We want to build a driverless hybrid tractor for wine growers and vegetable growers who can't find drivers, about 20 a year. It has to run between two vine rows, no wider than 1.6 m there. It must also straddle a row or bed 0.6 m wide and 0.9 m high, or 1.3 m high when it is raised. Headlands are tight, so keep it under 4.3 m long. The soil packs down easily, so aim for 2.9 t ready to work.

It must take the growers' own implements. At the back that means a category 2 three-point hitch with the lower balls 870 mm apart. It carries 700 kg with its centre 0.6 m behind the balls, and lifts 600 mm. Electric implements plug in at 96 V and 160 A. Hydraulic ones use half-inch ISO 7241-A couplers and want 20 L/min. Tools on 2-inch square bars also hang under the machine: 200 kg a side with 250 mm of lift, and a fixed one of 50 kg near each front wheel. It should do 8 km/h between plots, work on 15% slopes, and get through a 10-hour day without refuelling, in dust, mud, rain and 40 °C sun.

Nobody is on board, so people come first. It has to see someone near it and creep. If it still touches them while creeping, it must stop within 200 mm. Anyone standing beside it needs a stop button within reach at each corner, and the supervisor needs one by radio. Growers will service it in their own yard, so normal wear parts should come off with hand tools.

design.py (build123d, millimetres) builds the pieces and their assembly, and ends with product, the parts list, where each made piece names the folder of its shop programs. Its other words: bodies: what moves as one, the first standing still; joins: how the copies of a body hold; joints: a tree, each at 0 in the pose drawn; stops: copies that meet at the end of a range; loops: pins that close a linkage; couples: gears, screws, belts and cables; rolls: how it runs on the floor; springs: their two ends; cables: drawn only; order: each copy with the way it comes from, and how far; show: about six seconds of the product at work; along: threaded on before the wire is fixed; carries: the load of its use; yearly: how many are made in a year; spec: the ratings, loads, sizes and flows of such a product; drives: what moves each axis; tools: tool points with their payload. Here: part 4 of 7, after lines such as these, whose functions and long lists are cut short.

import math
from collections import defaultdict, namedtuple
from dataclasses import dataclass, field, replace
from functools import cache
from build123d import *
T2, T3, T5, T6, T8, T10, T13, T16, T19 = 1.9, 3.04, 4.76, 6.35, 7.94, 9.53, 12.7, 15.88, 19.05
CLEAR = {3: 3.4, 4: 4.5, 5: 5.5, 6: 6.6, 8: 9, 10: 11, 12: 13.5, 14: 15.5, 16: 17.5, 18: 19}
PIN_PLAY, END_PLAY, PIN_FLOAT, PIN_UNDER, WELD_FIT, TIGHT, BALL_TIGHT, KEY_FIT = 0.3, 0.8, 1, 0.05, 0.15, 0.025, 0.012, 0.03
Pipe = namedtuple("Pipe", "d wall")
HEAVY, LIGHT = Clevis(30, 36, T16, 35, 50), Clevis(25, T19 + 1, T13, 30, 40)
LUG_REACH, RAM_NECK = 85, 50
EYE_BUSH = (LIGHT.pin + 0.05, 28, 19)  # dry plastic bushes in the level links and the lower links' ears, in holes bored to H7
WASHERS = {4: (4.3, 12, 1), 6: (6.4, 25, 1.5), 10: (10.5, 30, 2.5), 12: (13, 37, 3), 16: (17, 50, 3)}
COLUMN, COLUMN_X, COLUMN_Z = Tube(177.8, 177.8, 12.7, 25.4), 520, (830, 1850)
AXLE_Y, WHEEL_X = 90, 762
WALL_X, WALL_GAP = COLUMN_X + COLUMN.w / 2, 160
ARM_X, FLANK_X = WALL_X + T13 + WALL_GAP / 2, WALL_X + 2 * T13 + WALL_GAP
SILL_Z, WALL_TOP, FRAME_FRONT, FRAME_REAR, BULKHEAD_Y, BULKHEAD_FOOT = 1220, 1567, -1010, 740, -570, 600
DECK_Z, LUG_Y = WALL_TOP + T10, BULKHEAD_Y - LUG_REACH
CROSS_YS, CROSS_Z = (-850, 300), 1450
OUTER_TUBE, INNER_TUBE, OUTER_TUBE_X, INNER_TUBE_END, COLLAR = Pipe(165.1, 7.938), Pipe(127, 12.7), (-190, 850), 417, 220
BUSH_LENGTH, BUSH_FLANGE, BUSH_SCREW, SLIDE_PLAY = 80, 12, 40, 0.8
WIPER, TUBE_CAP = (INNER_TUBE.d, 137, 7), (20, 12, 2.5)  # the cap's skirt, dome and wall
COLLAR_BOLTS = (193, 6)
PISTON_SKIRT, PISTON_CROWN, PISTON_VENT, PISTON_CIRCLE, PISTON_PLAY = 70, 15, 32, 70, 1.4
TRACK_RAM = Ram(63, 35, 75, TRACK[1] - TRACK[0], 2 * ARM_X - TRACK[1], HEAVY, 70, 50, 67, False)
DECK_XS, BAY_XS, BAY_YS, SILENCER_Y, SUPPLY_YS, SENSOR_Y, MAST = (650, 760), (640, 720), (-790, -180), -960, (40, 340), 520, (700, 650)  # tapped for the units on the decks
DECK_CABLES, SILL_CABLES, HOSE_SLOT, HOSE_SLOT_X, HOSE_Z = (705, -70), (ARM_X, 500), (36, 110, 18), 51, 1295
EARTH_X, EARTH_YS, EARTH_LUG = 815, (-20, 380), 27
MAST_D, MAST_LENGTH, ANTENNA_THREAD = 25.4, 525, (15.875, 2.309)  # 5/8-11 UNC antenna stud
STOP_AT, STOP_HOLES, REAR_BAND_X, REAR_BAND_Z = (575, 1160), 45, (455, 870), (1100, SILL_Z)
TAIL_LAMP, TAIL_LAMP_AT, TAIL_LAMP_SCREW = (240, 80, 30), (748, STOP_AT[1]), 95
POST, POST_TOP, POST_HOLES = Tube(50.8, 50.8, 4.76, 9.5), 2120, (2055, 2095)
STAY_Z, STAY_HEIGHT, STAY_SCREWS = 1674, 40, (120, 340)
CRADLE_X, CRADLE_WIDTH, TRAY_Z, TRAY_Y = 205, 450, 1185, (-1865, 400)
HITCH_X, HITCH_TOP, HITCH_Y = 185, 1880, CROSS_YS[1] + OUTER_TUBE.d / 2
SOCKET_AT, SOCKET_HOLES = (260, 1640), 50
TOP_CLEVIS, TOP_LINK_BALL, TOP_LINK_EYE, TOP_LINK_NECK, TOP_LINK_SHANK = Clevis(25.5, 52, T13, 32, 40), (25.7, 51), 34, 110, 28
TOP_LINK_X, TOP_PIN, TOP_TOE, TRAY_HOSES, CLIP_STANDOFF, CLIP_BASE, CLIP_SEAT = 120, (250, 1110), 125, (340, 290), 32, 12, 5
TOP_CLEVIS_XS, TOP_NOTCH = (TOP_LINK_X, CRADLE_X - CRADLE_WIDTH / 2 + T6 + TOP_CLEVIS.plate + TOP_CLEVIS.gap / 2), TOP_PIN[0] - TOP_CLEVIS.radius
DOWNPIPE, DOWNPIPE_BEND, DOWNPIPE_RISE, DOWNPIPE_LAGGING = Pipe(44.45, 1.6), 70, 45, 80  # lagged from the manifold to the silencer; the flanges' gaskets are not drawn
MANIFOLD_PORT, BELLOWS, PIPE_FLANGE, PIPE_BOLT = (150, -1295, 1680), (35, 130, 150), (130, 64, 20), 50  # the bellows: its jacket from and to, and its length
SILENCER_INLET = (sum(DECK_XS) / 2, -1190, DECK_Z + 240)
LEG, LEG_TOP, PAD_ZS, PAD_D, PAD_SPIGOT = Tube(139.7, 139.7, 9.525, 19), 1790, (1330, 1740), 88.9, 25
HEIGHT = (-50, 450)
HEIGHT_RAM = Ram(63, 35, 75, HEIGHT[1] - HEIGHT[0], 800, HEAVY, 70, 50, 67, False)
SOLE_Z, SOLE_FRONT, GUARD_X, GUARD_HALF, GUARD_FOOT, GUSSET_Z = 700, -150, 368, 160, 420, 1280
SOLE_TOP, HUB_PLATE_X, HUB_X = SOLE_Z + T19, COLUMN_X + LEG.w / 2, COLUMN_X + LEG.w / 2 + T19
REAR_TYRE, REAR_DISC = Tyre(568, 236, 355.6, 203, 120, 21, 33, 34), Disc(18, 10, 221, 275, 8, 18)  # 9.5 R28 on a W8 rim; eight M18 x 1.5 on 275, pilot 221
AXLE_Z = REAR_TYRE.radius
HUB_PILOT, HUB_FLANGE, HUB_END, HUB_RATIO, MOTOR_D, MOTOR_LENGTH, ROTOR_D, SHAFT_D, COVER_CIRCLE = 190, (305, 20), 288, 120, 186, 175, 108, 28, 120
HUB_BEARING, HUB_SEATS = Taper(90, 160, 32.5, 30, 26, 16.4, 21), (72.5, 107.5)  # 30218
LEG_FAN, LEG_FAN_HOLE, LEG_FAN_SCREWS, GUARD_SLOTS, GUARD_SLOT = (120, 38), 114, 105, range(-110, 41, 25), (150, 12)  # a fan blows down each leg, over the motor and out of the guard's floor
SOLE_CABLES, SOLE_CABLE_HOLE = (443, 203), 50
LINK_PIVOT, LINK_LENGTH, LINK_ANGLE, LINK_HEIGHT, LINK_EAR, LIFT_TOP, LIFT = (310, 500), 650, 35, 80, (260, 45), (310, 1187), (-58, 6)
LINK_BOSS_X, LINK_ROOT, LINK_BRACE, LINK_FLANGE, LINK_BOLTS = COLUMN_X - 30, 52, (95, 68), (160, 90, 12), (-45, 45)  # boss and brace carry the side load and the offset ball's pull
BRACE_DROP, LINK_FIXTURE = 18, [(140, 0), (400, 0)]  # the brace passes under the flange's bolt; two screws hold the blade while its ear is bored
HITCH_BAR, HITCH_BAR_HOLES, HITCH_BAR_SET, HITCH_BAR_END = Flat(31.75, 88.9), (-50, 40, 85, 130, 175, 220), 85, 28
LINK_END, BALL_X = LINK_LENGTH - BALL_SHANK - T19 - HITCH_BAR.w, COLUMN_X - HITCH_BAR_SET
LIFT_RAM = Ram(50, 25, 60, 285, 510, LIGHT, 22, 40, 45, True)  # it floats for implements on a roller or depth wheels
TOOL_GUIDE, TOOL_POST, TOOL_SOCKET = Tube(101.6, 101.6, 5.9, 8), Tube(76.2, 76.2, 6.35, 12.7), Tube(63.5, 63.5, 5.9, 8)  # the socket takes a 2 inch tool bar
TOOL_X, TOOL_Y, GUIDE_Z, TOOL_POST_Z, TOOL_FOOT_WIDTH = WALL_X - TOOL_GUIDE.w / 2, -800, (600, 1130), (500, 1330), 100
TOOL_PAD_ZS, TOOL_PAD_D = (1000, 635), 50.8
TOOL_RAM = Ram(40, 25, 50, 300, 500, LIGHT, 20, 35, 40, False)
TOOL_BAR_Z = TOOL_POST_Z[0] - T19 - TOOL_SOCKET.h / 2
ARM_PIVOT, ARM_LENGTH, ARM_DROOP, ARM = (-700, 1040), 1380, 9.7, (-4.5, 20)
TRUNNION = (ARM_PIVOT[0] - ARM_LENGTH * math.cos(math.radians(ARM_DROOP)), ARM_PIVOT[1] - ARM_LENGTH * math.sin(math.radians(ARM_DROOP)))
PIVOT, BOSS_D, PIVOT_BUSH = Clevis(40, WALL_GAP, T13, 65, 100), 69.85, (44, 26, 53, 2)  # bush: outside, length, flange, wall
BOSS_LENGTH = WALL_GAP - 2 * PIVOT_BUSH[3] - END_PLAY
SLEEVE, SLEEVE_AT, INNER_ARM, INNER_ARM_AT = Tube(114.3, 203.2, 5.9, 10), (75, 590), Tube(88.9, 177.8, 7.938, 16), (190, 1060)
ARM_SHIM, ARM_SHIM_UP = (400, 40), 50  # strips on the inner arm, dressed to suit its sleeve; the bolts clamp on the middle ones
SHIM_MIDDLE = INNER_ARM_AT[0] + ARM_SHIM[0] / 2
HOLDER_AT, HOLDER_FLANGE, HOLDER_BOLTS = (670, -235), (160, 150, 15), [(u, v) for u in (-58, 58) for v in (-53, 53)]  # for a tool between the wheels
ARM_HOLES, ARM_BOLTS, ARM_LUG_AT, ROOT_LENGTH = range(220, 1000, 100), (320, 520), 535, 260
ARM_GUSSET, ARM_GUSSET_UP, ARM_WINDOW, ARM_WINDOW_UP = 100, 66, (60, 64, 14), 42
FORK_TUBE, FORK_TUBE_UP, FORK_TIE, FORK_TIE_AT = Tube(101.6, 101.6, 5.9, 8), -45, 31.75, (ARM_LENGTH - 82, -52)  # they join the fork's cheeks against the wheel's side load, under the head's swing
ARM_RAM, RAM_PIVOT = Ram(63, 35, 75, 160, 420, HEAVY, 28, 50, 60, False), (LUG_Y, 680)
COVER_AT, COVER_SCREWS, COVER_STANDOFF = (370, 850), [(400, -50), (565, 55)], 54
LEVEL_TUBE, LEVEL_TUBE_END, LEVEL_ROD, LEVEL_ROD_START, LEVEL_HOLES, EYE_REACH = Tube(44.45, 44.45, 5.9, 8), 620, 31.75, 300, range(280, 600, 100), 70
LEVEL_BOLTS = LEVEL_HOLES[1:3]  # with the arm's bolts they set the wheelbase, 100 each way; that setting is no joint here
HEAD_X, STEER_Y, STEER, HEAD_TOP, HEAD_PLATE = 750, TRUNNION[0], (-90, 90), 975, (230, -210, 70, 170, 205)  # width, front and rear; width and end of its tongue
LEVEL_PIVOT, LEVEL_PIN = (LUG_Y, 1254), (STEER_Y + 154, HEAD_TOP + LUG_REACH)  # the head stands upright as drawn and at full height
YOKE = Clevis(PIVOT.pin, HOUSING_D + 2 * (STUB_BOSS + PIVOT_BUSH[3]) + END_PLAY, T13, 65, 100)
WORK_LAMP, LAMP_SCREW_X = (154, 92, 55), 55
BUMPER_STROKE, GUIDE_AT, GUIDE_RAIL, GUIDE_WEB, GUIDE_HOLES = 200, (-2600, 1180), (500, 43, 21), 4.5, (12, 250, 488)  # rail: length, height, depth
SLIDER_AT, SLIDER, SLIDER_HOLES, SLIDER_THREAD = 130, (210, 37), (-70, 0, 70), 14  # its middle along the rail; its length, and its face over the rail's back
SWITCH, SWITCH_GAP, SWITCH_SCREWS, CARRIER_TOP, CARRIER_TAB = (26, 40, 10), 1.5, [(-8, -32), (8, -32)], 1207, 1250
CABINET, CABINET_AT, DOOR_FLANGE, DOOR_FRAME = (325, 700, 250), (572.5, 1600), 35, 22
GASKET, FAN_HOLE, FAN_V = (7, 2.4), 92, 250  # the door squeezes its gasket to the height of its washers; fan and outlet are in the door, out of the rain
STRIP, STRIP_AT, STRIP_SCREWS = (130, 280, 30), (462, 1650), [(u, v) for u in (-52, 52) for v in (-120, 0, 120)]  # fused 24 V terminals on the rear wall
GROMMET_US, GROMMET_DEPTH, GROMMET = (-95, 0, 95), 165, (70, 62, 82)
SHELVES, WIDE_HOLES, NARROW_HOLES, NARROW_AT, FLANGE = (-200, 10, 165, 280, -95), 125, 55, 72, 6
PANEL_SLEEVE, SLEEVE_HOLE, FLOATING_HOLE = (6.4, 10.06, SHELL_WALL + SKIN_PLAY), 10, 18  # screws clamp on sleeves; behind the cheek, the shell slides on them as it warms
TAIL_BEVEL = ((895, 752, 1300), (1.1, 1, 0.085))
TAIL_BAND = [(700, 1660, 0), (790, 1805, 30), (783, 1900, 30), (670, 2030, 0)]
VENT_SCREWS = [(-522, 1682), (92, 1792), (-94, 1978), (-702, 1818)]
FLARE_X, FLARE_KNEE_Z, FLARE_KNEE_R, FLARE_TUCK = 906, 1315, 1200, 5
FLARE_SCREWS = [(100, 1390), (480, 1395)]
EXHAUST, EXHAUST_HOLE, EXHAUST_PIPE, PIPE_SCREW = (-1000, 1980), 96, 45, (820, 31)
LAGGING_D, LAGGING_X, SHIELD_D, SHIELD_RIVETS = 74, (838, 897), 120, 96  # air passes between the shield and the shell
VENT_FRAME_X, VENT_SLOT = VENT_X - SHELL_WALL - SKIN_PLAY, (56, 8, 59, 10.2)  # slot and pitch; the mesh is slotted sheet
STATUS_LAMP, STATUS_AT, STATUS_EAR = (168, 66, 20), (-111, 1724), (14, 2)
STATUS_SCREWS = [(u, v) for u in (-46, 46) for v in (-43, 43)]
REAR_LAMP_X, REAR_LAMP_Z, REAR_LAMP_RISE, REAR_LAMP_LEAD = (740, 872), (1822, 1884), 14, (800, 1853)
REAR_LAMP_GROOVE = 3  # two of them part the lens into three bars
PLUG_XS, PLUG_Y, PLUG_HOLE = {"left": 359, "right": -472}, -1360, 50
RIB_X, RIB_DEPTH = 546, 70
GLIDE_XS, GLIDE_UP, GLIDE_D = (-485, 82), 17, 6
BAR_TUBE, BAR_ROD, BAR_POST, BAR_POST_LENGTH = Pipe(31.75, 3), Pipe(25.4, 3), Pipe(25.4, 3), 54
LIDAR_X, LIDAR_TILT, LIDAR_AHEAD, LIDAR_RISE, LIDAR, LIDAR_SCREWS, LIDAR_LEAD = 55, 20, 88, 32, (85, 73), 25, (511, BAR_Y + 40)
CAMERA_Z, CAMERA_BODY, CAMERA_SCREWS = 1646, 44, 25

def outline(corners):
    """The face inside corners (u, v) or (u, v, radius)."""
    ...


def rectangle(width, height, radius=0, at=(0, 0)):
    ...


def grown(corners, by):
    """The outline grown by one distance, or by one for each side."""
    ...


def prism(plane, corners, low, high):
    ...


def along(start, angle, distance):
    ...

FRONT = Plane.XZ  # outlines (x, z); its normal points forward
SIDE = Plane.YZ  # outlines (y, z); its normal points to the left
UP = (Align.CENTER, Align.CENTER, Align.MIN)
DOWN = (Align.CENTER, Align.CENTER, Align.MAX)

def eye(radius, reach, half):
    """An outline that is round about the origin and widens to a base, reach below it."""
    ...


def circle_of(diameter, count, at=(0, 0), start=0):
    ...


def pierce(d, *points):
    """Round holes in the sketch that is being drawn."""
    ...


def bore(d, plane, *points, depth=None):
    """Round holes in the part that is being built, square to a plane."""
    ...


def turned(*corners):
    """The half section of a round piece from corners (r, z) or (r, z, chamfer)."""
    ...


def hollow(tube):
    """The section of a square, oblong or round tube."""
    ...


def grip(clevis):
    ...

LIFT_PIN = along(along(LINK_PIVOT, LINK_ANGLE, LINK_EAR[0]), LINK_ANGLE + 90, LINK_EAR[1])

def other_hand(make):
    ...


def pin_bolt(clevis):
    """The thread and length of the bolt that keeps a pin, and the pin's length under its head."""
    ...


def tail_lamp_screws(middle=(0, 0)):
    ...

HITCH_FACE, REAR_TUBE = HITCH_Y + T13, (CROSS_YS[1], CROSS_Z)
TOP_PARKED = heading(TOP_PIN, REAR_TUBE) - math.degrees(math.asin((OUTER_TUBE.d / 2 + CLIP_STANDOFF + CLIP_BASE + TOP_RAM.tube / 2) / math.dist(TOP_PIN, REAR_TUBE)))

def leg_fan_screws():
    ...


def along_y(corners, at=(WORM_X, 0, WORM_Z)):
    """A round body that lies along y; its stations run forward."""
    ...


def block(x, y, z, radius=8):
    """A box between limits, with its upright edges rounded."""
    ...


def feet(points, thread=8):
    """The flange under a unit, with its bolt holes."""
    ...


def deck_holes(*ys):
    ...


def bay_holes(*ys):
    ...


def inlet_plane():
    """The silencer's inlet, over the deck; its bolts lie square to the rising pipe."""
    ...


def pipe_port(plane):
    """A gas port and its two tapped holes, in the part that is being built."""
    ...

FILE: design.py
def downpipe_corners(lead=0, short=0):
    """Outward from the bellows, up a slope, and back into the silencer."""
    (x, y, z), (inlet_x, inlet_y, inlet_z) = MANIFOLD_PORT, SILENCER_INLET
    knee = inlet_x - (inlet_z - z) / math.tan(math.radians(DOWNPIPE_RISE))
    return [Vector(CRADLE_X + x + BELLOWS[2] - lead, y, z), Vector(knee, y, z), Vector(inlet_x, y, inlet_z), Vector(inlet_x, inlet_y - short, inlet_z)]


def along_downpipe(pipe, corners):
    with BuildPart() as tube:
        with BuildLine() as path:
            FilletPolyline(*corners, radius=DOWNPIPE_BEND)
        sweep(Plane(corners[0], z_dir=(1, 0, 0)) * hollow(pipe), path.line)
    return tube.part


def make_downpipe():
    return along_downpipe(DOWNPIPE, downpipe_corners())


def make_downpipe_lagging():
    return along_downpipe(Pipe(DOWNPIPE_LAGGING, (DOWNPIPE_LAGGING - DOWNPIPE.d) / 2 - 0.05), downpipe_corners(BELLOWS[2] - BELLOWS[1] - 1, T8 + 8))


def make_silencer():
    middle, (y, z) = sum(DECK_XS) / 2, EXHAUST
    with BuildPart() as silencer:
        add(feet(deck_holes(SILENCER_Y)))
        add(block((middle - 35, middle + 35), (SILENCER_Y - 8, SILENCER_Y + 8), (FLANGE, 180), 2))
        add(along_y([(0, 830), (75, 830, 15), (75, -SILENCER_INLET[1], 8), (0, -SILENCER_INLET[1])], (middle, 0, SILENCER_INLET[2] - DECK_Z)))
        pipe_port(inlet_plane())
        with Locations((middle, y, 300)):
            Cylinder(30, z - DECK_Z - 268, align=UP)
        add(Solid.make_cylinder(27, 130, Plane((middle, y, z - DECK_Z), z_dir=(1, 0, 0))))
        add(Solid.make_cylinder(8, PIPE_SCREW[1], Plane((PIPE_SCREW[0], y, z - DECK_Z), z_dir=(0, -1, 0))))
        bore(EXHAUST_PIPE + 0.4, SIDE.offset(middle + 130), (y, z - DECK_Z), depth=40)
        bore(6, FRONT.offset(PIPE_SCREW[1] - y), (PIPE_SCREW[0], z - DECK_Z), depth=12)
    return silencer.part


def make_tail_pipe():
    r, start = EXHAUST_PIPE / 2, sum(DECK_XS) / 2 + 90
    with BuildPart() as pipe:
        revolve(turned((r - 1.5, start), (r, start), (r, 930), (r - 1.5, 930)), Axis.Z)
    return pipe.part


def make_pipe_lagging():
    with BuildPart() as lagging:
        revolve(turned(*((d / 2, x) for d, x in ((EXHAUST_PIPE, LAGGING_X[0]), (LAGGING_D, LAGGING_X[0]), (LAGGING_D, LAGGING_X[1]), (EXHAUST_PIPE, LAGGING_X[1])))), Axis.Z)
    return lagging.part


def make_pipe_shield():
    r, mouth, (start, end) = LAGGING_D / 2, EXHAUST_PIPE / 2 + 4, LAGGING_X
    with BuildPart() as shield:
        revolve(turned((r, start), (r + 1, start), (r + 1, end), (SHIELD_D / 2, end), (SHIELD_D / 2, end + 2, 1), (mouth, end + 2), (mouth, end), (r, end)), Axis.Z)
        with Locations((0, 0, end + 2)):
            with PolarLocations(SHIELD_RIVETS / 2, 4, 45):
                Cone(4.5, 3, 2, align=UP)
    return shield.part


def make_deck_unit(holes, x, y, height, fins=0):
    with BuildPart() as unit:
        add(feet(holes))
        add(block(x, y, (FLANGE, height)))
        if fins:
            with Locations((sum(x) / 2, sum(y) / 2, height)):
                with GridLocations((x[1] - x[0]) / (fins + 1), 0, fins, 1):
                    Box(8, y[1] - y[0], 30, mode=Mode.SUBTRACT)
    return unit.part


def make_radio_receiver():
    with BuildPart() as radio:
        add(make_deck_unit(deck_holes(SENSOR_Y), (665, 745), (SENSOR_Y - 55, SENSOR_Y + 55), 60))
        with Locations((733, SENSOR_Y - 40, 60), (733, SENSOR_Y + 40, 60)):
            Cylinder(5, 170, align=UP)  # whips
    return radio.part


def make_sounder():
    middle = (sum(BAY_XS) / 2, BAY_YS[1])
    with BuildPart() as sounder:
        add(make_deck_unit(bay_holes(BAY_YS[1]), (middle[0] - 26, middle[0] + 26), (middle[1] - 40, middle[1] + 40), 48))
        with Locations((*middle, 48)):
            with GridLocations(0, 10, 1, 6):
                Box(36, 5, 12, mode=Mode.SUBTRACT)
    return sounder.part


def make_antenna():
    with BuildPart() as antenna:
        revolve(FRONT * outline([(0, -16), (ANTENNA_THREAD[0] / 2, -16), (ANTENNA_THREAD[0] / 2, 0), (25, 0), (60, 8), (60, 31, 16), (20, 40), (0, 40)]), Axis.Z)
    return antenna.part


# ---- Electrical units on their mounting faces
@cache
def make_cabinet_unit(half, height, depth, fins=0):
    with BuildPart() as unit:
        add(feet([(-half, 0), (half, 0)], 6))
        add(block((12 - half, half - 12), (-height / 2, height / 2), (0, depth), 5))
        if fins:
            with Locations((0, 0, depth)):
                with GridLocations(2 * (half - 12) / (fins + 1), 0, fins, 1):
                    Box(10, height, 24, mode=Mode.SUBTRACT)
    return unit.part


def make_terminal_strip():
    width, height, depth = STRIP
    with BuildPart() as terminals:
        add(block((-width / 2, width / 2), (-height / 2, height / 2), (0, depth), 4))
        with Locations((0, 0, depth)):
            with GridLocations(0, 20, 1, 13):
                Box(width, 2, 8, mode=Mode.SUBTRACT)
        bore(6, Plane.XY, *STRIP_SCREWS, depth=11)
    return terminals.part


def make_grommet():
    # The inserts that seal and grip each cable are not drawn
    hole, inside, flange = (d / 2 for d in GROMMET)
    with BuildPart() as grommet:
        revolve(turned((inside, -3, 1), (hole + 1.5, -3, 1), (hole + 1.5, 0), (hole, 0), (hole, T2), (flange, T2), (flange, T2 + 3, 1), (inside, T2 + 3, 1)), Axis.Z)
    return grommet.part


def make_edge_guard(opening, plate, flange=5):
    """It lines an opening in a plate that lies about z = 0."""
    hole = rectangle(*opening)
    with BuildPart() as guard:
        for lip, low, high in ((0.3 * flange - 0.2, -plate / 2 - 2, -plate / 2), (0, -plate / 2, plate / 2), (flange, plate / 2, plate / 2 + 2)):
            add(prism(Plane.XY, grown(hole, lip), low, high))
        add(prism(Plane.XY, grown(hole, -2), -plate - 2, plate + 2), mode=Mode.SUBTRACT)
    return guard.part


def make_door_gasket():
    inside = rectangle(CABINET[0] - 2 * DOOR_FRAME, CABINET[1] - 2 * DOOR_FRAME, 10)
    with BuildPart() as gasket:
        with BuildSketch():
            add(outline(grown(inside, GASKET[0] - 0.2)))
            add(outline(inside), mode=Mode.SUBTRACT)
        extrude(amount=GASKET[1])
    return gasket.part


def make_air_filter(depth):
    """A louvred filter that clips into a square hole; the deeper one holds the fan."""
    half = FAN_HOLE / 2
    with BuildPart() as unit:
        add(block((-54.5, 54.5), (-54.5, 54.5), (0, 8), 5))
        add(prism(Plane.XY, rectangle(FAN_HOLE - 0.4, FAN_HOLE - 0.4, 4), -depth, 0))
        for way in (-1, 1):
            add(prism(FRONT, [(way * x, z) for x, z in ((half - 2, -T2 - 6), (half - 0.2, -T2 - 6), (half + 0.6, -T2 - 0.05), (half - 2, -T2 - 0.05))][::way], -15, 15))
        with Locations((0, 0, 8)):
            with GridLocations(0, 12, 1, 7):
                Box(84, 7, 2 * depth + 20, mode=Mode.SUBTRACT)
    return unit.part


def make_earth_lug():
    with BuildPart() as lug:
        with BuildSketch():
            Circle(7.5)
            Rectangle(16, 4.8, align=(Align.MIN, Align.CENTER))
            pierce(8.4, (0, 0))
        extrude(amount=1)
        add(Solid.make_cylinder(2.8, EARTH_LUG - 13, Plane((13, 0, 2.9), z_dir=(1, 0, 0))))
    return lug.part


def make_bumper_switch():
    width, height, depth = SWITCH
    with BuildPart() as switch:
        with BuildSketch():
            with Locations((0, -height / 2)):
                RectangleRounded(width, height, 2)
            pierce(CLEAR[4], *SWITCH_SCREWS)
        extrude(amount=depth)
    return switch.part


def make_guide_rail():
    """A C rail that stands on its back and runs along x."""
    length, height, depth = GUIDE_RAIL
    with BuildPart() as rail:
        with BuildSketch(SIDE):
            add(outline([(-height / 2, 0, 3), (height / 2, 0, 3), (height / 2, depth, 1), (-height / 2, depth, 1)]))
            add(outline(rectangle(height - 2 * GUIDE_WEB, depth - GUIDE_WEB - 2, at=(0, (depth + GUIDE_WEB) / 2 - 1))), mode=Mode.SUBTRACT)
            add(outline(rectangle(height - 2 * GUIDE_WEB - 6, 6, at=(0, depth))), mode=Mode.SUBTRACT)
        extrude(amount=length)
        bore(CLEAR[8], Plane.XY, *((s, 0) for s in GUIDE_HOLES))
    return rail.part


def make_guide_slider():
    (length, face), (_, height, depth) = SLIDER, GUIDE_RAIL
    with BuildPart() as slider:
        with Locations((SLIDER_AT, 0, face)):
            Box(length, height - 3, face - depth - 1, align=DOWN)
        with Locations((SLIDER_AT, 0, depth + 1)):
            with GridLocations(length / 5, 0, 5, 1):
                Cylinder(6, 4, align=DOWN)
        with Locations((SLIDER_AT, 0, depth - 2.1)):
            with GridLocations(length / 5, 0, 5, 1):
                Cylinder(height / 2 - GUIDE_WEB - 0.03, 9, align=DOWN)  # rollers
        bore(8, Plane.XY.offset(face), *((SLIDER_AT + s, 0) for s in SLIDER_HOLES), depth=SLIDER_THREAD)
    return slider.part


def make_key_station():
    with BuildPart() as station:
        add(make_stop_box())
        with Locations((0, -16, 50), (0, 16, 50)):
            Cylinder(14, 12, align=UP)
        with Locations((0, 16, 62)):
            Box(2.5, 22, 24, align=UP)
    return station.part


def make_mains_inlet():
    with BuildPart() as inlet:
        add(make_stop_box())
        revolve(turned((0, 50), (26, 50), (26, 80), (30, 80), (30, 90, 3), (0, 90)), Axis.Z)  # with its cap on
    return inlet.part


@cache
def make_stop_box():
    with BuildPart() as box:
        add(feet([(0, -STOP_HOLES), (0, STOP_HOLES)], 6))
        add(block((-34, 34), (-34, 34), (0, 50)))
    return box.part


def make_stop_button():
    with BuildPart() as button:
        revolve(FRONT * outline([(0, 50), (14.5, 50), (14.5, 60), (10, 60), (10, 68), (20, 68), (20, 86, 9), (0, 86)]), Axis.Z)
    return button.part


def make_implement_socket():
    with BuildPart() as socket:
        add(feet([(0, -SOCKET_HOLES), (0, SOCKET_HOLES)], 6))
        add(block((-36, 36), (-36, 36), (0, 60)))
        bore(22, Plane.XY.offset(60), (-15, 0), (15, 0), depth=35)
    return socket.part


def make_work_lamp():
    width, height, depth = WORK_LAMP
    with BuildPart() as lamp:
        with BuildSketch():
            RectangleRounded(width, height, 16)
        extrude(amount=depth)
        with BuildSketch(Plane.XY.offset(depth)):
            RectangleRounded(width - 12, height - 12, 10)
        extrude(amount=-6, mode=Mode.SUBTRACT)
        bore(6, Plane.XY, (-LAMP_SCREW_X, 0), (LAMP_SCREW_X, 0), depth=12)
    return lamp.part


def make_work_lens():
    width, height, depth = WORK_LAMP
    with BuildPart() as lens:
        with BuildSketch(Plane.XY.offset(depth - 6)):
            RectangleRounded(width - 12, height - 12, 10)
        extrude(amount=4)
        with Locations((0, 0, depth - 2)):
            with GridLocations(27, 25, 5, 3):
                Cone(11, 6, 3, align=UP)
    return lens.part


def make_tail_lamp():
    width, height, depth = TAIL_LAMP
    with BuildPart() as lamp:
        with BuildSketch():
            RectangleRounded(width, height, 8)
        extrude(amount=depth)
        with BuildSketch(Plane.XY.offset(depth)):
            RectangleRounded(width - 20, height - 20, 4)
        extrude(amount=-6, mode=Mode.SUBTRACT)
        bore(6, Plane.XY, *tail_lamp_screws(), depth=12)
    return lamp.part


def make_tail_lens():
    width, height, depth = TAIL_LAMP
    with BuildPart() as lens:
        with BuildSketch(Plane.XY.offset(depth - 6)):
            RectangleRounded(width - 20, height - 20, 4)
        extrude(amount=4)
        with BuildSketch(Plane.XY.offset(depth - 2)):
            with GridLocations(70, 0, 3, 1):
                RectangleRounded(62, height - 32, 6)
        extrude(amount=3, taper=30)
    return lens.part


def make_status_lamp():
    width, height, depth = STATUS_LAMP
    with BuildPart() as lamp:
        with BuildSketch():
            RectangleRounded(width, height, 5)
        extrude(amount=depth - 6)
        with BuildSketch():
            with Locations(*((u, 0) for u, v in STATUS_SCREWS if v > 0)):
                SlotCenterToCenter(2 * STATUS_SCREWS[1][1], STATUS_EAR[0], rotation=90)
            pierce(CLEAR[4], *STATUS_SCREWS)
        extrude(amount=STATUS_EAR[1])
    return lamp.part


@cache
def make_status_lens():
    width, height, depth = STATUS_LAMP
    with BuildPart() as lens:
        with BuildSketch(Plane.XY.offset(depth - 6)):
            RectangleRounded(width - 8, height / 3 - 3, 4)
        extrude(amount=6, taper=15)
    return lens.part


def make_rear_lamp_left():
    (low_y, low_z, _), (high_y, high_z, _) = TAIL_BAND[1:3]
    rise = Vector(0, high_z - low_z, low_y - high_y).normalized()
    faces = [Plane((882, low_y, low_z), z_dir=rise + Vector(math.tan(math.radians(2)), 0, 0)), Plane(TAIL_BEVEL[0], z_dir=TAIL_BEVEL[1])]
    room = prism(Plane.XY, [(REAR_LAMP_X[0], 760), (REAR_LAMP_X[1] - 30, 715), (REAR_LAMP_X[1] + 20, 750), (REAR_LAMP_X[1], 830), (REAR_LAMP_X[0], 830)], *REAR_LAMP_Z)
    with BuildPart() as lamp:
        add(room.split(faces[0].offset(REAR_LAMP_RISE), Keep.BOTTOM).split(faces[1].offset(REAR_LAMP_RISE), Keep.BOTTOM))
        add(room.split(faces[0], Keep.BOTTOM).split(faces[1], Keep.BOTTOM), mode=Mode.SUBTRACT)
        floor = room.split(faces[0].offset(REAR_LAMP_RISE - REAR_LAMP_GROOVE), Keep.BOTTOM).split(faces[1].offset(REAR_LAMP_RISE - REAR_LAMP_GROOVE), Keep.BOTTOM)
        for k in (1, 2):
            z = REAR_LAMP_Z[0] + k * (REAR_LAMP_Z[1] - REAR_LAMP_Z[0]) / 3
            add(block((700, 920), (700, 850), (z - REAR_LAMP_GROOVE / 2, z + REAR_LAMP_GROOVE / 2), 0) - floor, mode=Mode.SUBTRACT)
    return lamp.part


def make_rear_lamp_right():
    return other_hand(make_rear_lamp_left)


def make_camera():
    with BuildPart() as camera:
        with BuildSketch():
            RectangleRounded(64, 64, 6)
            pierce(CLEAR[4], *(corner[:2] for corner in rectangle(2 * CAMERA_SCREWS, 2 * CAMERA_SCREWS)))
        extrude(amount=4)
        revolve(turned((0, -60), (CAMERA_BODY / 2, -60, 2), (CAMERA_BODY / 2, 4), (22, 16, 1), (18, 16), (18, 12), (0, 12)), Axis.Z)
    return camera.part


def make_camera_lens():
    with BuildPart() as lens:
        revolve(turned((0, 12), (18, 12), (18, 14), (11, 17), (4, 18), (0, 18)), Axis.Z)
    return lens.part


def make_lidar():
    r, height = LIDAR[0] / 2, LIDAR[1]
    with BuildPart() as lidar:
        revolve(turned((0, 0), (r, 0), (r, 20, 5), (30, 20), (30, 52), (r, 52), (r, height, 4), (16, height), (16, height - 4), (0, height - 4)), Axis.Z)
        with Locations((0, 0, 14), (0, 0, height - 6)):
            with PolarLocations(r, 24):
                Box(12, 4, 14, mode=Mode.SUBTRACT)  # cooling fins
        bore(4, Plane.XY, *circle_of(2 * LIDAR_SCREWS, 4, start=45), depth=8)
    return lidar.part


def make_lidar_window():
    with BuildPart() as window:
        revolve(turned((30, 21), (38, 21), (39, 52), (30, 52)), Axis.Z)
    return window.part


def make_rod_plug():
    r = BAR_ROD.d / 2 - BAR_ROD.wall + 0.02
    with BuildPart() as plug:
        revolve(turned((0, 0), (r - 2, 0), (r - 2, -14), (r, -14, 1), (r, 0), (BAR_ROD.d / 2, 0), (BAR_ROD.d / 2, 4, 1.5), (0, 4)), Axis.Z)
    return plug.part


def make_tube_cap():
    r, (skirt, dome, wall) = OUTER_TUBE.d / 2 - 0.02, TUBE_CAP
    with BuildPart() as cap:
        revolve(turned((r, -skirt, 1), (r + wall, -skirt), (r + wall, wall), (r - 20, dome + wall), (0, dome + wall), (0, dome), (r - 21, dome), (r - 4, 0), (r, 0)), Axis.Z)
    return cap.part


def make_roof_plug():
    r, under = PLUG_HOLE / 2, -T2 - 0.35
    with BuildPart() as plug:
        revolve(turned((0, 0), (r - 1.5, 0), (r - 1.5, under - 1.2), (r - 0.4, under - 1.2), (r + 0.4, under), (r - 0.15, under), (r - 0.15, 0), (r + 3, 0), (r + 3, 1.5, 1), (0, 1.5)), Axis.Z)
    return plug.part


def make_roof_glide():
    with BuildPart() as glide:
        shank, barb = GLIDE_D / 2 - 0.15, GLIDE_D / 2 + 0.4
        revolve(turned((0, -T2 - 1.1), (shank - 0.3, -T2 - 1.1), (barb, -T2 - 0.05), (shank, -T2 - 0.05), (shank, 0), (7, 0), (7, 3.5, 2.5), (0, 3.5)), Axis.Z)
    return glide.part


# ---- Assembly: where each copy stands, what it moves with, how it is joined, and when it goes in
# Every screw in a tapped hole takes threadlocker, but those of the doors and the earth lugs.
PLACES, BODIES, JOINS, ORDER, GUARDED, TOOL_GUIDES = defaultdict(list), {"left leg": []}, [], [], {}, {}
SIDES = {"left": 1, "right": -1}
OUT, IN, BACK, AHEAD, ABOVE, BELOW = (Vector(way) for way in ((1, 0, 0), (-1, 0, 0), (0, 1, 0), (0, -1, 0), (0, 0, 1), (0, 0, -1)))


def xyz(vector):
    return [round(v, 5) + 0 for v in Vector(vector)]


def at(point, z_dir=ABOVE, x_dir=None):
    z_dir = Vector(z_dir)
    return Plane(point, x_dir or (BACK if abs(z_dir.X) > 0.9 else OUT), z_dir).location


def on_side(x, point=(0, 0)):
    return SIDE.location * Pos(*point, x)


def on_front(y, point=(0, 0)):
    return FRONT.location * Pos(*point, -y)


def on_level(z, point=(0, 0)):
    return Pos(*point, z)


def spots(plane, points, rise=0):
    return [(plane if isinstance(plane, Location) else plane.location) * Pos(*point, rise) for point in points]


@dataclass
class Bench:
    """Fits pieces to one body. Places are given for the left side; the right side is their mirror image, or only shifted across."""
    body: str
    side: int = 1
    steps: list = field(default_factory=lambda: ORDER)
    shift: float = None

    def vector(self, way):
        way = Vector(way)
        return way if self.shift is not None else Vector(self.side * way.X, way.Y, way.Z)

    def point(self, where):
        return self.vector(where) + Vector((self.side - 1) * (self.shift or 0), 0, 0)

    def place(self, piece, where, flat=False):
        """One copy. A flat piece is turned over for the other hand; any other is its own mirror image in its xz plane."""
        plane = Plane(where)
        over = -1 if flat and self.side < 0 and self.shift is None else 1
        PLACES[piece].append(Plane(self.point(plane.origin), self.vector(plane.x_dir), self.vector(plane.z_dir) * over).location)
        BODIES.setdefault(self.body, []).append(f"{piece}-{len(PLACES[piece])}")
        return BODIES[self.body][-1]

    def step(self, copies, way, travel):
        """A list of moves in place of a way gives the whole path."""
        moves = {"path": [xyz(self.vector(move)) for move in way]} if isinstance(way, list) else {"from": xyz(self.vector(way)), "travel": travel}
        self.steps.append({"put": copies, **(moves if self.steps else {})})

    def put(self, piece, places, way=None, travel=100, flat=False, **joins):
        """One step. The copies come along their own z unless a way is given; joins name the copies that each is joined to."""
        places = places if isinstance(places, list) else [places]
        copies = [self.place(piece, where, flat) for where in places]
        self.step(copies, Plane(places[0]).z_dir if way is None else way, travel)
        JOINS.extend([copy, other, kind] for kind, others in joins.items() for copy in copies for other in ([others] if isinstance(others, str) else others))
        return copies[0] if len(copies) == 1 else copies

    def plate(self, piece, places, way=None, travel=100, **joins):
        return self.put(piece, places, way, travel, True, **joins)

    def aside(self):
        return replace(self, steps=[])

    def on(self, body):
        return replace(self, body=body)

    def bring(self, name, group, way, travel):
        ORDER.append({"group": name, "steps": group.steps})
        self.step([f"@{name}"], way, travel)

    def washered(self, screw, places, travel=30):
        """Screws or nuts, each on a wide washer."""
        thread = int(screw.split(" M")[1].split("x")[0])
        self.put(f"Washer M{thread}", places, travel=travel)
        self.put(screw, [place * Pos(0, 0, WASHERS[thread][2]) for place in places], travel=travel)

    def lugs(self, clevis, point, axis, reach, onto):
        """Two lugs for a pin, welded to what lies LUG_REACH behind it."""
        seat = at(point, axis, Vector(reach).cross(axis))
        return [self.plate(f"Lug {clevis.pin:.0f}", seat * Pos(0, 0, way * (clevis.gap + clevis.plate) / 2), reach, 100, weld=onto) for way in (-1, 1)]

    def bush(self, point, eye):
        self.put("Eye bush", at(Vector(point) + IN * EYE_BUSH[2] / 2, OUT), travel=30, press=eye)

    def pin(self, clevis, point, axis, travel=None, bolt_path=None):
        """A headed pin from the side that the axis points to, in the middle of its float, and its washer and bolt."""
        head = at(point, axis) * Pos(0, 0, (grip(clevis) + PIN_FLOAT) / 2)
        self.put(f"Pin {clevis.pin:.0f}" if clevis != TOP_CLEVIS else "Top link pin", head, travel=travel or round(grip(clevis) + 12))
        thread, bolt, length = pin_bolt(clevis)
        tip = head * Pos(0, 0, -length) * Rot(180, 0, 0)
        self.put(f"Washer M{thread}", tip, travel=12)
        self.put(f"Bolt M{thread}x{bolt}", tip * Pos(0, 0, WASHERS[thread][2]), bolt_path, bolt + 3)

    def ram(self, name, ram, base, end, ports, way, travel, barrel, rod):
        """A cylinder between two pins, its barrel and rod on the bodies named; gives how far it is drawn out."""
        run = Vector(end) - Vector(base)
        seat = at(base, run.cross(Vector(ports).cross(run)), run)
        self.step([self.on(barrel).place(f"{name} barrel", seat), self.on(rod).place(f"{name} rod", seat * Pos(run.length - ram.closed, 0, 0))], way, travel)
        return run.length - ram.closed


def frame_of(hand):
    return "frame" if hand == "left" else "right frame"

def weld_side_frame(bench, hand):
    walls = [bench.plate("Frame wall", on_side(WALL_X + T13 / 2))]
    web = bench.aside()
    bulkhead = web.plate("Bulkhead", on_front(BULKHEAD_Y + T13 / 2, (ARM_X, BULKHEAD_FOOT)))
    web.lugs(HEAVY, (ARM_X, *RAM_PIVOT), OUT, AHEAD, bulkhead)
    web.lugs(LIGHT, (ARM_X, *LEVEL_PIVOT), OUT, AHEAD, bulkhead)
    web.lugs(HEAVY, (ARM_X, LUG_Y, CROSS_Z), ABOVE, AHEAD, bulkhead)
    bench.bring(f"{hand} bulkhead", web, OUT, 200)
    sill = bench.plate("Sill", on_level(SILL_Z + T10 / 2), OUT, 200, weld=[walls[0], bulkhead])
    collar = "Outer collar" if hand == "left" else "Inner collar"
    collars = [] if hand == "left" else bench.plate(collar, [on_side(WALL_X + T13 + T10 / 2, (y, CROSS_Z)) for y in CROSS_YS], travel=200, weld=walls[0])
    flank = bench.aside()
    walls.append(flank.plate("Frame wall", on_side(FLANK_X - T13 / 2)))
    collars = collars + flank.plate(collar, [on_side(FLANK_X - T13 - T10 / 2, (y, CROSS_Z)) for y in CROSS_YS], IN, weld=walls[1])
    flank.put("Bolt M10x20", [at((FLANK_X - T13 - T10, *point), IN) for point in circle_of(*COLLAR_BOLTS, (CROSS_YS[0], CROSS_Z))], travel=30)
    for point in FLARE_SCREWS:
        standoff = flank.put("Shell standoff", on_side(FLANK_X, point), weld=walls[1])
        flank.put("Panel sleeve", on_side(FLARE_X - PANEL_SLEEVE[2], point), weld=standoff)
    bench.bring(f"{hand} outer wall", flank, OUT, 100)
    JOINS.extend([[bulkhead, walls[0], "weld"], [bulkhead, walls[1], "weld"], [sill, walls[1], "weld"]])
    tubes = []
    for k, y in enumerate(CROSS_YS):
        if hand == "left":
            tubes.append(bench.put("Outer tube", on_side(OUTER_TUBE_X[0], (y, CROSS_Z)), IN, 1100, weld=[*walls, collars[k]]))
        else:
            tubes.append(bench.put("Inner tube", at((FLANK_X, y, CROSS_Z), IN), IN, 250, weld=collars[k::2]))
            bench.plate("Tube end", on_side(-INNER_TUBE_END - T13 / 2, (y, CROSS_Z)), IN, weld=tubes[-1])
    column = bench.put("Column", on_level(COLUMN_Z[0], (COLUMN_X, AXLE_Y)), IN, weld=walls[0])
    bench.plate("Column gusset", on_level(GUSSET_Z, (WALL_X, AXLE_Y + COLUMN.h / 2)), BACK, weld=[walls[0], column])
    bench.lugs(HEAVY, height_pins()[0], OUT, AHEAD, column)
    guide = bench.put("Tool guide", on_level(GUIDE_Z[0], (TOOL_X, TOOL_Y)), IN, weld=walls[0])
    bench.lugs(LIGHT, tool_pins()[0], OUT, AHEAD, guide)
    TOOL_GUIDES[hand] = guide
    bench.plate("Rear plate", on_front(FRAME_REAR + T6 / 2), BACK, weld=[*walls, sill])
    deck = bench.plate("Deck", on_level(WALL_TOP + T10 / 2), ABOVE, 400, weld=[*walls, column])
    if hand == "right":
        gusset = bench.plate("Shelf gusset", on_side(WALL_X + T13 / 2), AHEAD, weld=walls[0])
        bench.plate("Battery shelf", on_level(WALL_TOP + T10 / 2), AHEAD, weld=[deck, gusset])
    vent = bench.plate("Vent frame", on_side(VENT_FRAME_X - T6 / 2), ABOVE, weld=deck)
    bench.put("Panel sleeve", [on_side(VENT_FRAME_X, point) for point in VENT_SCREWS], weld=vent)
    bench.plate("Cheek stay", on_level(STAY_Z), IN, weld=vent)
    bench.put("Roof post", [on_level(DECK_Z, (RIB_X + T6 + POST.w / 2, y)) for y in CROSS_YS], weld=deck)
    bench.put("Antenna mast", on_level(DECK_Z, MAST), weld=deck)
    GUARDED[hand] = bulkhead, sill, deck
    return tubes


def fit_edge_guards(bench, bulkhead, sill, deck):
    for way in (-1, 1):
        bench.put("Slot guard", on_front(BULKHEAD_Y + T13 / 2, (ARM_X + way * HOSE_SLOT_X, HOSE_Z)), [AHEAD * 150, BELOW * 900], snap=bulkhead)
    bench.put("Hole guard", at((*SILL_CABLES, SILL_Z + T10 / 2), BELOW), snap=sill)
    bench.put("Hole guard", at((*DECK_CABLES, WALL_TOP + T10 / 2), ABOVE), snap=deck)


def height_pins():
    y, low = AXLE_Y - COLUMN.h / 2 - LUG_REACH, SOLE_TOP + LUG_REACH
    return (COLUMN_X, y, low + HEIGHT_RAM.closed - HEIGHT[0]), (COLUMN_X, y, low)


def tool_pins():
    y, low = TOOL_Y - TOOL_GUIDE.h / 2 - LUG_REACH, TOOL_POST_Z[0] + LUG_REACH
    return (TOOL_X, y, low + TOOL_RAM.closed), (TOOL_X, y, low)


def clip_foot():
    """On the rear cross tube, square to the parked top link."""
    return at((TOP_LINK_X, *along(REAR_TUBE, TOP_PARKED - 90, OUTER_TUBE.d / 2)), (0, *along((0, 0), TOP_PARKED - 90, 1)))


def weld_cradle(bench, tubes):
    xs = [CRADLE_X + way * (CRADLE_WIDTH - T6) / 2 for way in (1, -1)]
    beams = [bench.plate("Cradle beam", on_side(x), IN, round(x + 250), weld=tubes) for x in xs]
    tray = bench.plate("Tray", on_level(TRAY_Z + T10 / 2, (CRADLE_X, 0)), BELOW, weld=beams)
    bench.plate("Hitch plate", on_front(HITCH_Y + T13 / 2), BACK, weld=[tray, beams[0], tubes[1]])
    bench.plate("Top link lug", [on_side(x + way * (TOP_CLEVIS.gap + TOP_CLEVIS.plate) / 2) for x in TOP_CLEVIS_XS for way in (-1, 1)], BELOW, 400, weld=[tray, tubes[1]])
    bench.put("Clip standoff", clip_foot(), weld=tubes[1])
    bench.put("Hole guard", at((*TRAY_HOSES, TRAY_Z + T10 / 2), BELOW), snap=tray)
    bench.put("Roof post", [on_level(DECK_Z, (xs[1] + T6 / 2 + POST.w / 2, y)) for y in CROSS_YS], ABOVE, 150, weld=beams[1])


def fit_frames():
    left, right = Bench("frame"), Bench("right frame", -1).aside()
    tubes = weld_side_frame(left, "left")
    weld_cradle(left, tubes)
    weld_side_frame(right, "right")
    for hand, bench in (("left", left), ("right", right)):
        fit_edge_guards(bench, *GUARDED[hand])
    for y in CROSS_YS:
        seat = on_side(OUTER_TUBE_X[0], (y, CROSS_Z))
        left.put("Slide wiper", seat * Pos(0, 0, -BUSH_FLANGE), IN, 20, press=left.put("Slide bush", [seat, seat * Rot(0, 0, 180)], IN, 120))
    for way in (AHEAD, BACK, ABOVE, BELOW):
        left.put("Bolt M8x16", [at(Vector(OUTER_TUBE_X[0] + BUSH_SCREW, y, CROSS_Z) + way * OUTER_TUBE.d / 2, way) for y in CROSS_YS], travel=30)
    left.ram("Track cylinder", TRACK_RAM, (ARM_X, LUG_Y, CROSS_Z), (-ARM_X, LUG_Y, CROSS_Z), BACK, IN, 1000, "frame", "right frame")
    past_the_lugs = [BELOW * 30, AHEAD * 60, BELOW * 900]
    left.pin(HEAVY, (ARM_X, LUG_Y, CROSS_Z), ABOVE, 180, past_the_lugs)
    left.bring("right frame", right, IN, 700)
    Bench("right frame", -1).pin(HEAVY, (ARM_X, LUG_Y, CROSS_Z), ABOVE, 180, past_the_lugs)
    for y, tube in zip(CROSS_YS, tubes):
        seat = on_side(INNER_TUBE_END + T13, (y, CROSS_Z))
        left.on("right frame").put("Slide piston", seat, travel=500)
        left.on("right frame").washered("Bolt M10x30", spots(seat, circle_of(PISTON_CIRCLE, 3), PISTON_CROWN), 500)
        left.put("Tube cap", on_side(OUTER_TUBE_X[1], (y, CROSS_Z)), travel=40, press=tube)


def fit_rear_leg(hand):
    frame = Bench(frame_of(hand), SIDES[hand])
    fitted, wheel = frame.on(f"{hand} leg"), frame.on(f"{hand} rear wheel")
    leg = fitted.aside()
    sole = leg.plate("Sole", on_level(SOLE_Z + T19 / 2))
    plate = leg.plate("Hub plate", on_side(HUB_X - T19 / 2, (AXLE_Y, AXLE_Z)), weld=sole)
    wall = leg.plate("Link plate", on_front(AXLE_Y + GUARD_HALF - T19 / 2), BELOW, weld=[sole, plate])
    leg.plate("Motor guard", on_side((HUB_PLATE_X + GUARD_X) / 2, (AXLE_Y, AXLE_Z)), BELOW, weld=[sole, plate, wall])
    tube = leg.put("Leg", on_level(SOLE_TOP, (COLUMN_X, AXLE_Y)), weld=[sole, plate])
    leg.lugs(HEAVY, height_pins()[1], OUT, ABOVE, sole)
    for way in (-1, 1):
        leg.plate("Lift cheek", on_side(COLUMN_X + way * (LIGHT.gap + LIGHT.plate) / 2), BACK, weld=[sole, wall])
        leg.plate("Link lug", on_side(LINK_BOSS_X + way * (PIVOT.gap + PIVOT.plate) / 2), BACK, weld=[sole, wall])
    cap = on_level(LEG_TOP + T5, (COLUMN_X, AXLE_Y))
    leg.plate("Leg top", cap * Pos(0, 0, -T5 / 2), weld=tube)
    leg.put("Leg fan", cap, travel=40)
    leg.put("Cap screw M4x45", spots(cap, leg_fan_screws(), LEG_FAN[1]), travel=55)
    leg.put("Sole guard", on_level(SOLE_Z + T19 / 2, SOLE_CABLES), travel=40, snap=sole)
    for way in (OUT, IN, BACK, AHEAD):
        leg.put("Leg pad", [at(Vector(COLUMN_X, AXLE_Y, z) + way * LEG.w / 2, way) for z in PAD_ZS], travel=20, press=tube)

    hub, (inner, outer) = on_side(HUB_X, (AXLE_Y, AXLE_Z)) * Rot(0, 0, 90), HUB_SEATS
    bearings = [hub * Pos(0, 0, inner) * Rot(180, 0, 0), hub * Pos(0, 0, outer)]
    drive = [leg.place(piece, hub) for piece in ("Hub spindle", "Wheel motor housing", "Wheel motor stator", "Wheel brake", "Wheel encoder")]
    drive += [wheel.place(piece, hub) for piece in ("Hub drum", "Hub cap")] + [leg.on(f"{hand} wheel rotor").place("Wheel motor rotor", hub)]
    drive += [bench.place(piece, seat) for bench, piece in ((leg, "Hub bearing cone"), (wheel, "Hub bearing cup")) for seat in bearings]
    leg.step([*drive, wheel.place("Hub seal", hub * Pos(0, 0, HUB_FLANGE[1] + 4))], OUT, 260)
    bolt_circle = circle_of(REAR_DISC.circle, REAR_DISC.bolts, start=22.5)
    leg.put("Cap screw M12x35", spots(hub, bolt_circle, HUB_FLANGE[1]), travel=45)
    leg.plate("Motor cover", on_side(GUARD_X - T3 / 2, (AXLE_Y, AXLE_Z)), IN)
    leg.put("Button screw M6x16", [at((GUARD_X - T3, *point), IN) for point in circle_of(COVER_CIRCLE, 3, (AXLE_Y, AXLE_Z), 90)], travel=30)
    frame.bring(f"{hand} leg", leg, BELOW, 1050)
    frame.ram("Height cylinder", HEIGHT_RAM, *height_pins(), AHEAD, [AHEAD * 80, ABOVE * 1400], None, frame.body, fitted.body)
    frame.pin(HEAVY, height_pins()[0], OUT)
    fitted.pin(HEAVY, height_pins()[1], IN)

    back = Vector(0, *along((0, 0), LINK_ANGLE, 1))
    drawn = fitted.ram("Lift cylinder", LIFT_RAM, (COLUMN_X, *LIFT_TOP), (COLUMN_X, *LIFT_PIN), BACK, BACK, 200, f"{hand} lift barrel", f"{hand} lift rod")
    fitted.pin(LIGHT, (COLUMN_X, *LIFT_TOP), OUT)
    link, seat = frame.on(f"{hand} lower link").aside(), on_side(COLUMN_X, LINK_PIVOT) * Rot(0, 0, LINK_ANGLE)
    blade, root, up = link.plate("Lower link", seat), Vector(LINK_BOSS_X, *LINK_PIVOT), OUT.cross(back)
    boss = link.put("Pivot boss", at(root, OUT), travel=170, weld=blade)
    end = at(Vector(COLUMN_X, *LINK_PIVOT) + back * (LINK_END + T19), back)
    flange = link.plate("Link flange", end * Pos(0, 0, -T19 / 2), weld=blade)
    link.plate("Link brace", at(Vector(COLUMN_X - T19 / 2, *LINK_PIVOT) - up * BRACE_DROP, up, back), IN, weld=[blade, boss, flange])
    for way in (OUT, IN):
        link.put("Pivot bush", at(root + way * BOSS_LENGTH / 2, way), travel=50, press=boss)
    link.bush((COLUMN_X, *LIFT_PIN), blade)
    frame.bring(f"{hand} lower link", link, [-up * 60, back * 420], None)
    fitted.pin(PIVOT, root, IN)
    frame.on(link.body).pin(LIGHT, (COLUMN_X, *LIFT_PIN), IN)
    ball = link.aside()
    bar = ball.put("Hitch bar", end * Pos(HITCH_BAR_HOLES[0] - HITCH_BAR_END - HITCH_BAR_SET, 0, HITCH_BAR.w / 2) * Rot(0, 90, 0))
    ball.plate("Link ball", seat * Pos(LINK_LENGTH, 0, -HITCH_BAR_SET), back, weld=bar)
    frame.bring(f"{hand} hitch bar", ball, back, 100)
    frame.on(link.body).put("Bolt M16x50", spots(end, [(u, 0) for u in LINK_BOLTS], HITCH_BAR.w), travel=110)

    middle = hub * Pos(0, 0, WHEEL_X - HUB_X)
    frame.step([wheel.place("Rear rim", middle), wheel.place("Rear tyre", middle * Rot(0, 0, 180), flat=True)], OUT, 320)
    wheel.put("Wheel bolt", spots(middle, bolt_circle, REAR_DISC.face + REAR_DISC.thick), travel=150)
    return drawn


def cross_bolts(bench, thread, length, places, width, way=OUT):
    """Bolts that pin one tube in another; they work in shear."""
    bench.put(f"Bolt M{thread}x{length}", [at(place - way * width / 2, -way) for place in places], travel=length + 10)
    bench.put(f"Lock nut M{thread}", [at(place + way * width / 2, way) for place in places], travel=35)


def fit_tool_lift(hand):
    frame = Bench(frame_of(hand), SIDES[hand])
    for z in TOOL_PAD_ZS:
        for way in (OUT, IN, BACK, AHEAD):
            frame.put("Tool pad", at(Vector(TOOL_X, TOOL_Y, z) - way * (TOOL_GUIDE.w / 2 - TOOL_GUIDE.wall), way), [way * 20, BELOW * (z - GUIDE_Z[0] + 60)], press=TOOL_GUIDES[hand])
    slide = frame.on(f"{hand} tool post").aside()
    foot = slide.plate("Tool foot", on_level(TOOL_POST_Z[0] - T19 / 2, (TOOL_X, TOOL_Y)))
    slide.put("Tool post", on_level(TOOL_POST_Z[0], (TOOL_X, TOOL_Y)), weld=foot)
    slide.lugs(LIGHT, tool_pins()[1], OUT, ABOVE, foot)
    slide.put("Tool socket", on_side(TOOL_X - TOOL_FOOT_WIDTH / 2 + 5, (TOOL_Y, TOOL_BAR_Z)), BELOW, weld=foot)
    cross_bolts(slide, 12, 80, [Vector(TOOL_X, TOOL_Y, TOOL_BAR_Z)], TOOL_SOCKET.w, BACK)
    frame.bring(f"{hand} tool post", slide, BELOW, 760)
    frame.ram("Tool cylinder", TOOL_RAM, *tool_pins(), AHEAD, AHEAD, 150, frame.body, slide.body)
    frame.pin(LIGHT, tool_pins()[0], IN)
    frame.on(slide.body).pin(LIGHT, tool_pins()[1], IN)


FORWARD, RISING = (Vector(0, *along((0, 0), angle + ARM_DROOP, 1)) for angle in (180, 90))
LEVEL_WAY = (Vector(0, *LEVEL_PIN) - Vector(0, *LEVEL_PIVOT)).normalized()


def on_arm(station, up=0, out=0):
    return Vector(ARM_X + out, *ARM_PIVOT) + FORWARD * station + RISING * up


def on_link(station):
    return Vector(ARM_X, *LEVEL_PIVOT) + LEVEL_WAY * station


RAM_PIN = on_arm(ARM_LUG_AT, -SLEEVE.h / 2 - LUG_REACH)


def fit_arm(hand):
    frame = Bench(frame_of(hand), SIDES[hand])
    fitted = frame.on(f"{hand} arm")
    arm, inner = fitted.aside(), fitted.aside()
    sleeve = arm.put("Arm sleeve", at(on_arm(SLEEVE_AT[0]), FORWARD))
    cheeks = [arm.plate("Root cheek", at(on_arm(0, 0, way * (SLEEVE.w + T13) / 2), IN, FORWARD), OUT * way, weld=sleeve) for way in (-1, 1)]
    boss = arm.put("Pivot boss", at(on_arm(0), OUT), travel=170, weld=cheeks)
    arm.lugs(HEAVY, RAM_PIN, OUT, -RISING, sleeve)
    arm.plate("Sleeve collar", at(on_arm(SLEEVE_AT[1] + T10 / 2), FORWARD), weld=sleeve)
    arm.plate("Tool holder", at(on_arm(0, 0, (SLEEVE.w + T13) / 2), IN, FORWARD), OUT, weld=sleeve)
    arm.put("Cover standoff", [at(on_arm(*point, SLEEVE.w / 2), OUT) for point in COVER_SCREWS], weld=sleeve)
    for way in (OUT, IN):
        arm.put("Pivot bush", at(on_arm(0) + way * BOSS_LENGTH / 2, way), travel=50, press=boss)
    tube = inner.put("Inner arm", at(on_arm(INNER_ARM_AT[0]), FORWARD))
    end = inner.plate("Arm end", at(on_arm(INNER_ARM_AT[1] + T16 / 2), FORWARD), weld=tube)
    prongs = [inner.plate("Fork cheek", at((HEAD_X + way * (YOKE.gap + YOKE.plate) / 2, *TRUNNION), IN, -RISING), FORWARD, weld=end) for way in (-1, 1)]
    inside = HEAD_X - ARM_X - YOKE.gap / 2
    inner.put("Fork tube", at(on_arm(INNER_ARM_AT[1] + T16 + FORK_TUBE.w / 2, FORK_TUBE_UP, inside), OUT, FORWARD), -RISING, 120, weld=[end, *prongs])
    inner.put("Fork tie", at(on_arm(*FORK_TIE_AT, inside), OUT, FORWARD), -RISING, weld=prongs)
    inner.plate("Arm gusset", [at(on_arm(INNER_ARM_AT[1], way * ARM_GUSSET_UP, INNER_ARM.w / 2), RISING) for way in (-1, 1)], OUT, weld=[tube, end])
    for way, half, offsets in ((RISING, INNER_ARM.h / 2, [0]), (OUT, INNER_ARM.w / 2, [-ARM_SHIM_UP, 0, ARM_SHIM_UP])):
        for face in (way, -way):
            inner.plate("Arm shim", [at(on_arm(SHIM_MIDDLE, up) + face * (half + T6 / 2), face, FORWARD) for up in offsets], weld=tube)
    inner.put("Arm guard", at(on_arm(INNER_ARM_AT[1] + T16 / 2, ARM_WINDOW_UP), FORWARD), travel=400, snap=end)
    arm.bring(f"{hand} inner arm", inner, FORWARD, 450)
    cross_bolts(arm, 16, 140, [on_arm(s) for s in ARM_BOLTS], SLEEVE.w)
    frame.bring(f"{hand} arm", arm, FORWARD, 400)
    frame.pin(PIVOT, (ARM_X, *ARM_PIVOT), OUT)
    drawn = frame.ram("Arm cylinder", ARM_RAM, (ARM_X, *RAM_PIVOT), RAM_PIN, ABOVE, BELOW, 200, f"{hand} arm barrel", f"{hand} arm rod")
    frame.pin(HEAVY, (ARM_X, *RAM_PIVOT), OUT, 150)
    fitted.pin(HEAVY, RAM_PIN, OUT)

    link, rod = (frame.on(f"{hand} level link").aside() for _ in range(2))
    tube = link.put("Level tube", at(on_link(EYE_REACH), LEVEL_WAY))
    link.bush((ARM_X, *LEVEL_PIVOT), link.plate("Level eye", at((ARM_X, *LEVEL_PIVOT), IN, LEVEL_WAY), -LEVEL_WAY, weld=tube))
    bar = rod.put("Level rod", at(on_link(LEVEL_ROD_START), LEVEL_WAY))
    rod.bush((ARM_X, *LEVEL_PIN), rod.plate("Level eye", at((ARM_X, *LEVEL_PIN), IN, -LEVEL_WAY), LEVEL_WAY, weld=bar))
    link.bring(f"{hand} level rod", rod, LEVEL_WAY, 350)
    cross_bolts(link, 10, 60, [on_link(s) for s in LEVEL_BOLTS], LEVEL_TUBE.w)
    frame.bring(f"{hand} level link", link, LEVEL_WAY, 450)
    frame.pin(LIGHT, (ARM_X, *LEVEL_PIVOT), OUT, 150)
    holder, seat = fitted.aside(), at(on_arm(*HOLDER_AT, SLEEVE.w / 2 + 2 * T13), OUT, FORWARD)
    holder.put("Tool socket", seat, weld=holder.plate("Holder flange", seat * Pos(0, 0, -T13 / 2)))
    cross_bolts(holder, 12, 80, [(seat * Pos(0, 0, TOOL_FOOT_WIDTH / 2 - 5)).position], TOOL_SOCKET.w, FORWARD)
    fitted.bring(f"{hand} tool holder", holder, BELOW, 200)
    fitted.put("Bolt M12x25", spots(seat, HOLDER_BOLTS), travel=40)
    face = SLEEVE.w / 2 + COVER_STANDOFF + T2
    fitted.put(f"Arm cover {hand}", at(on_arm(sum(COVER_AT) / 2), FORWARD, OUT), OUT, 150, flat=True)
    fitted.put("Button screw M8x16", [at(on_arm(*point, face), OUT) for point in COVER_SCREWS], travel=30)
    return drawn
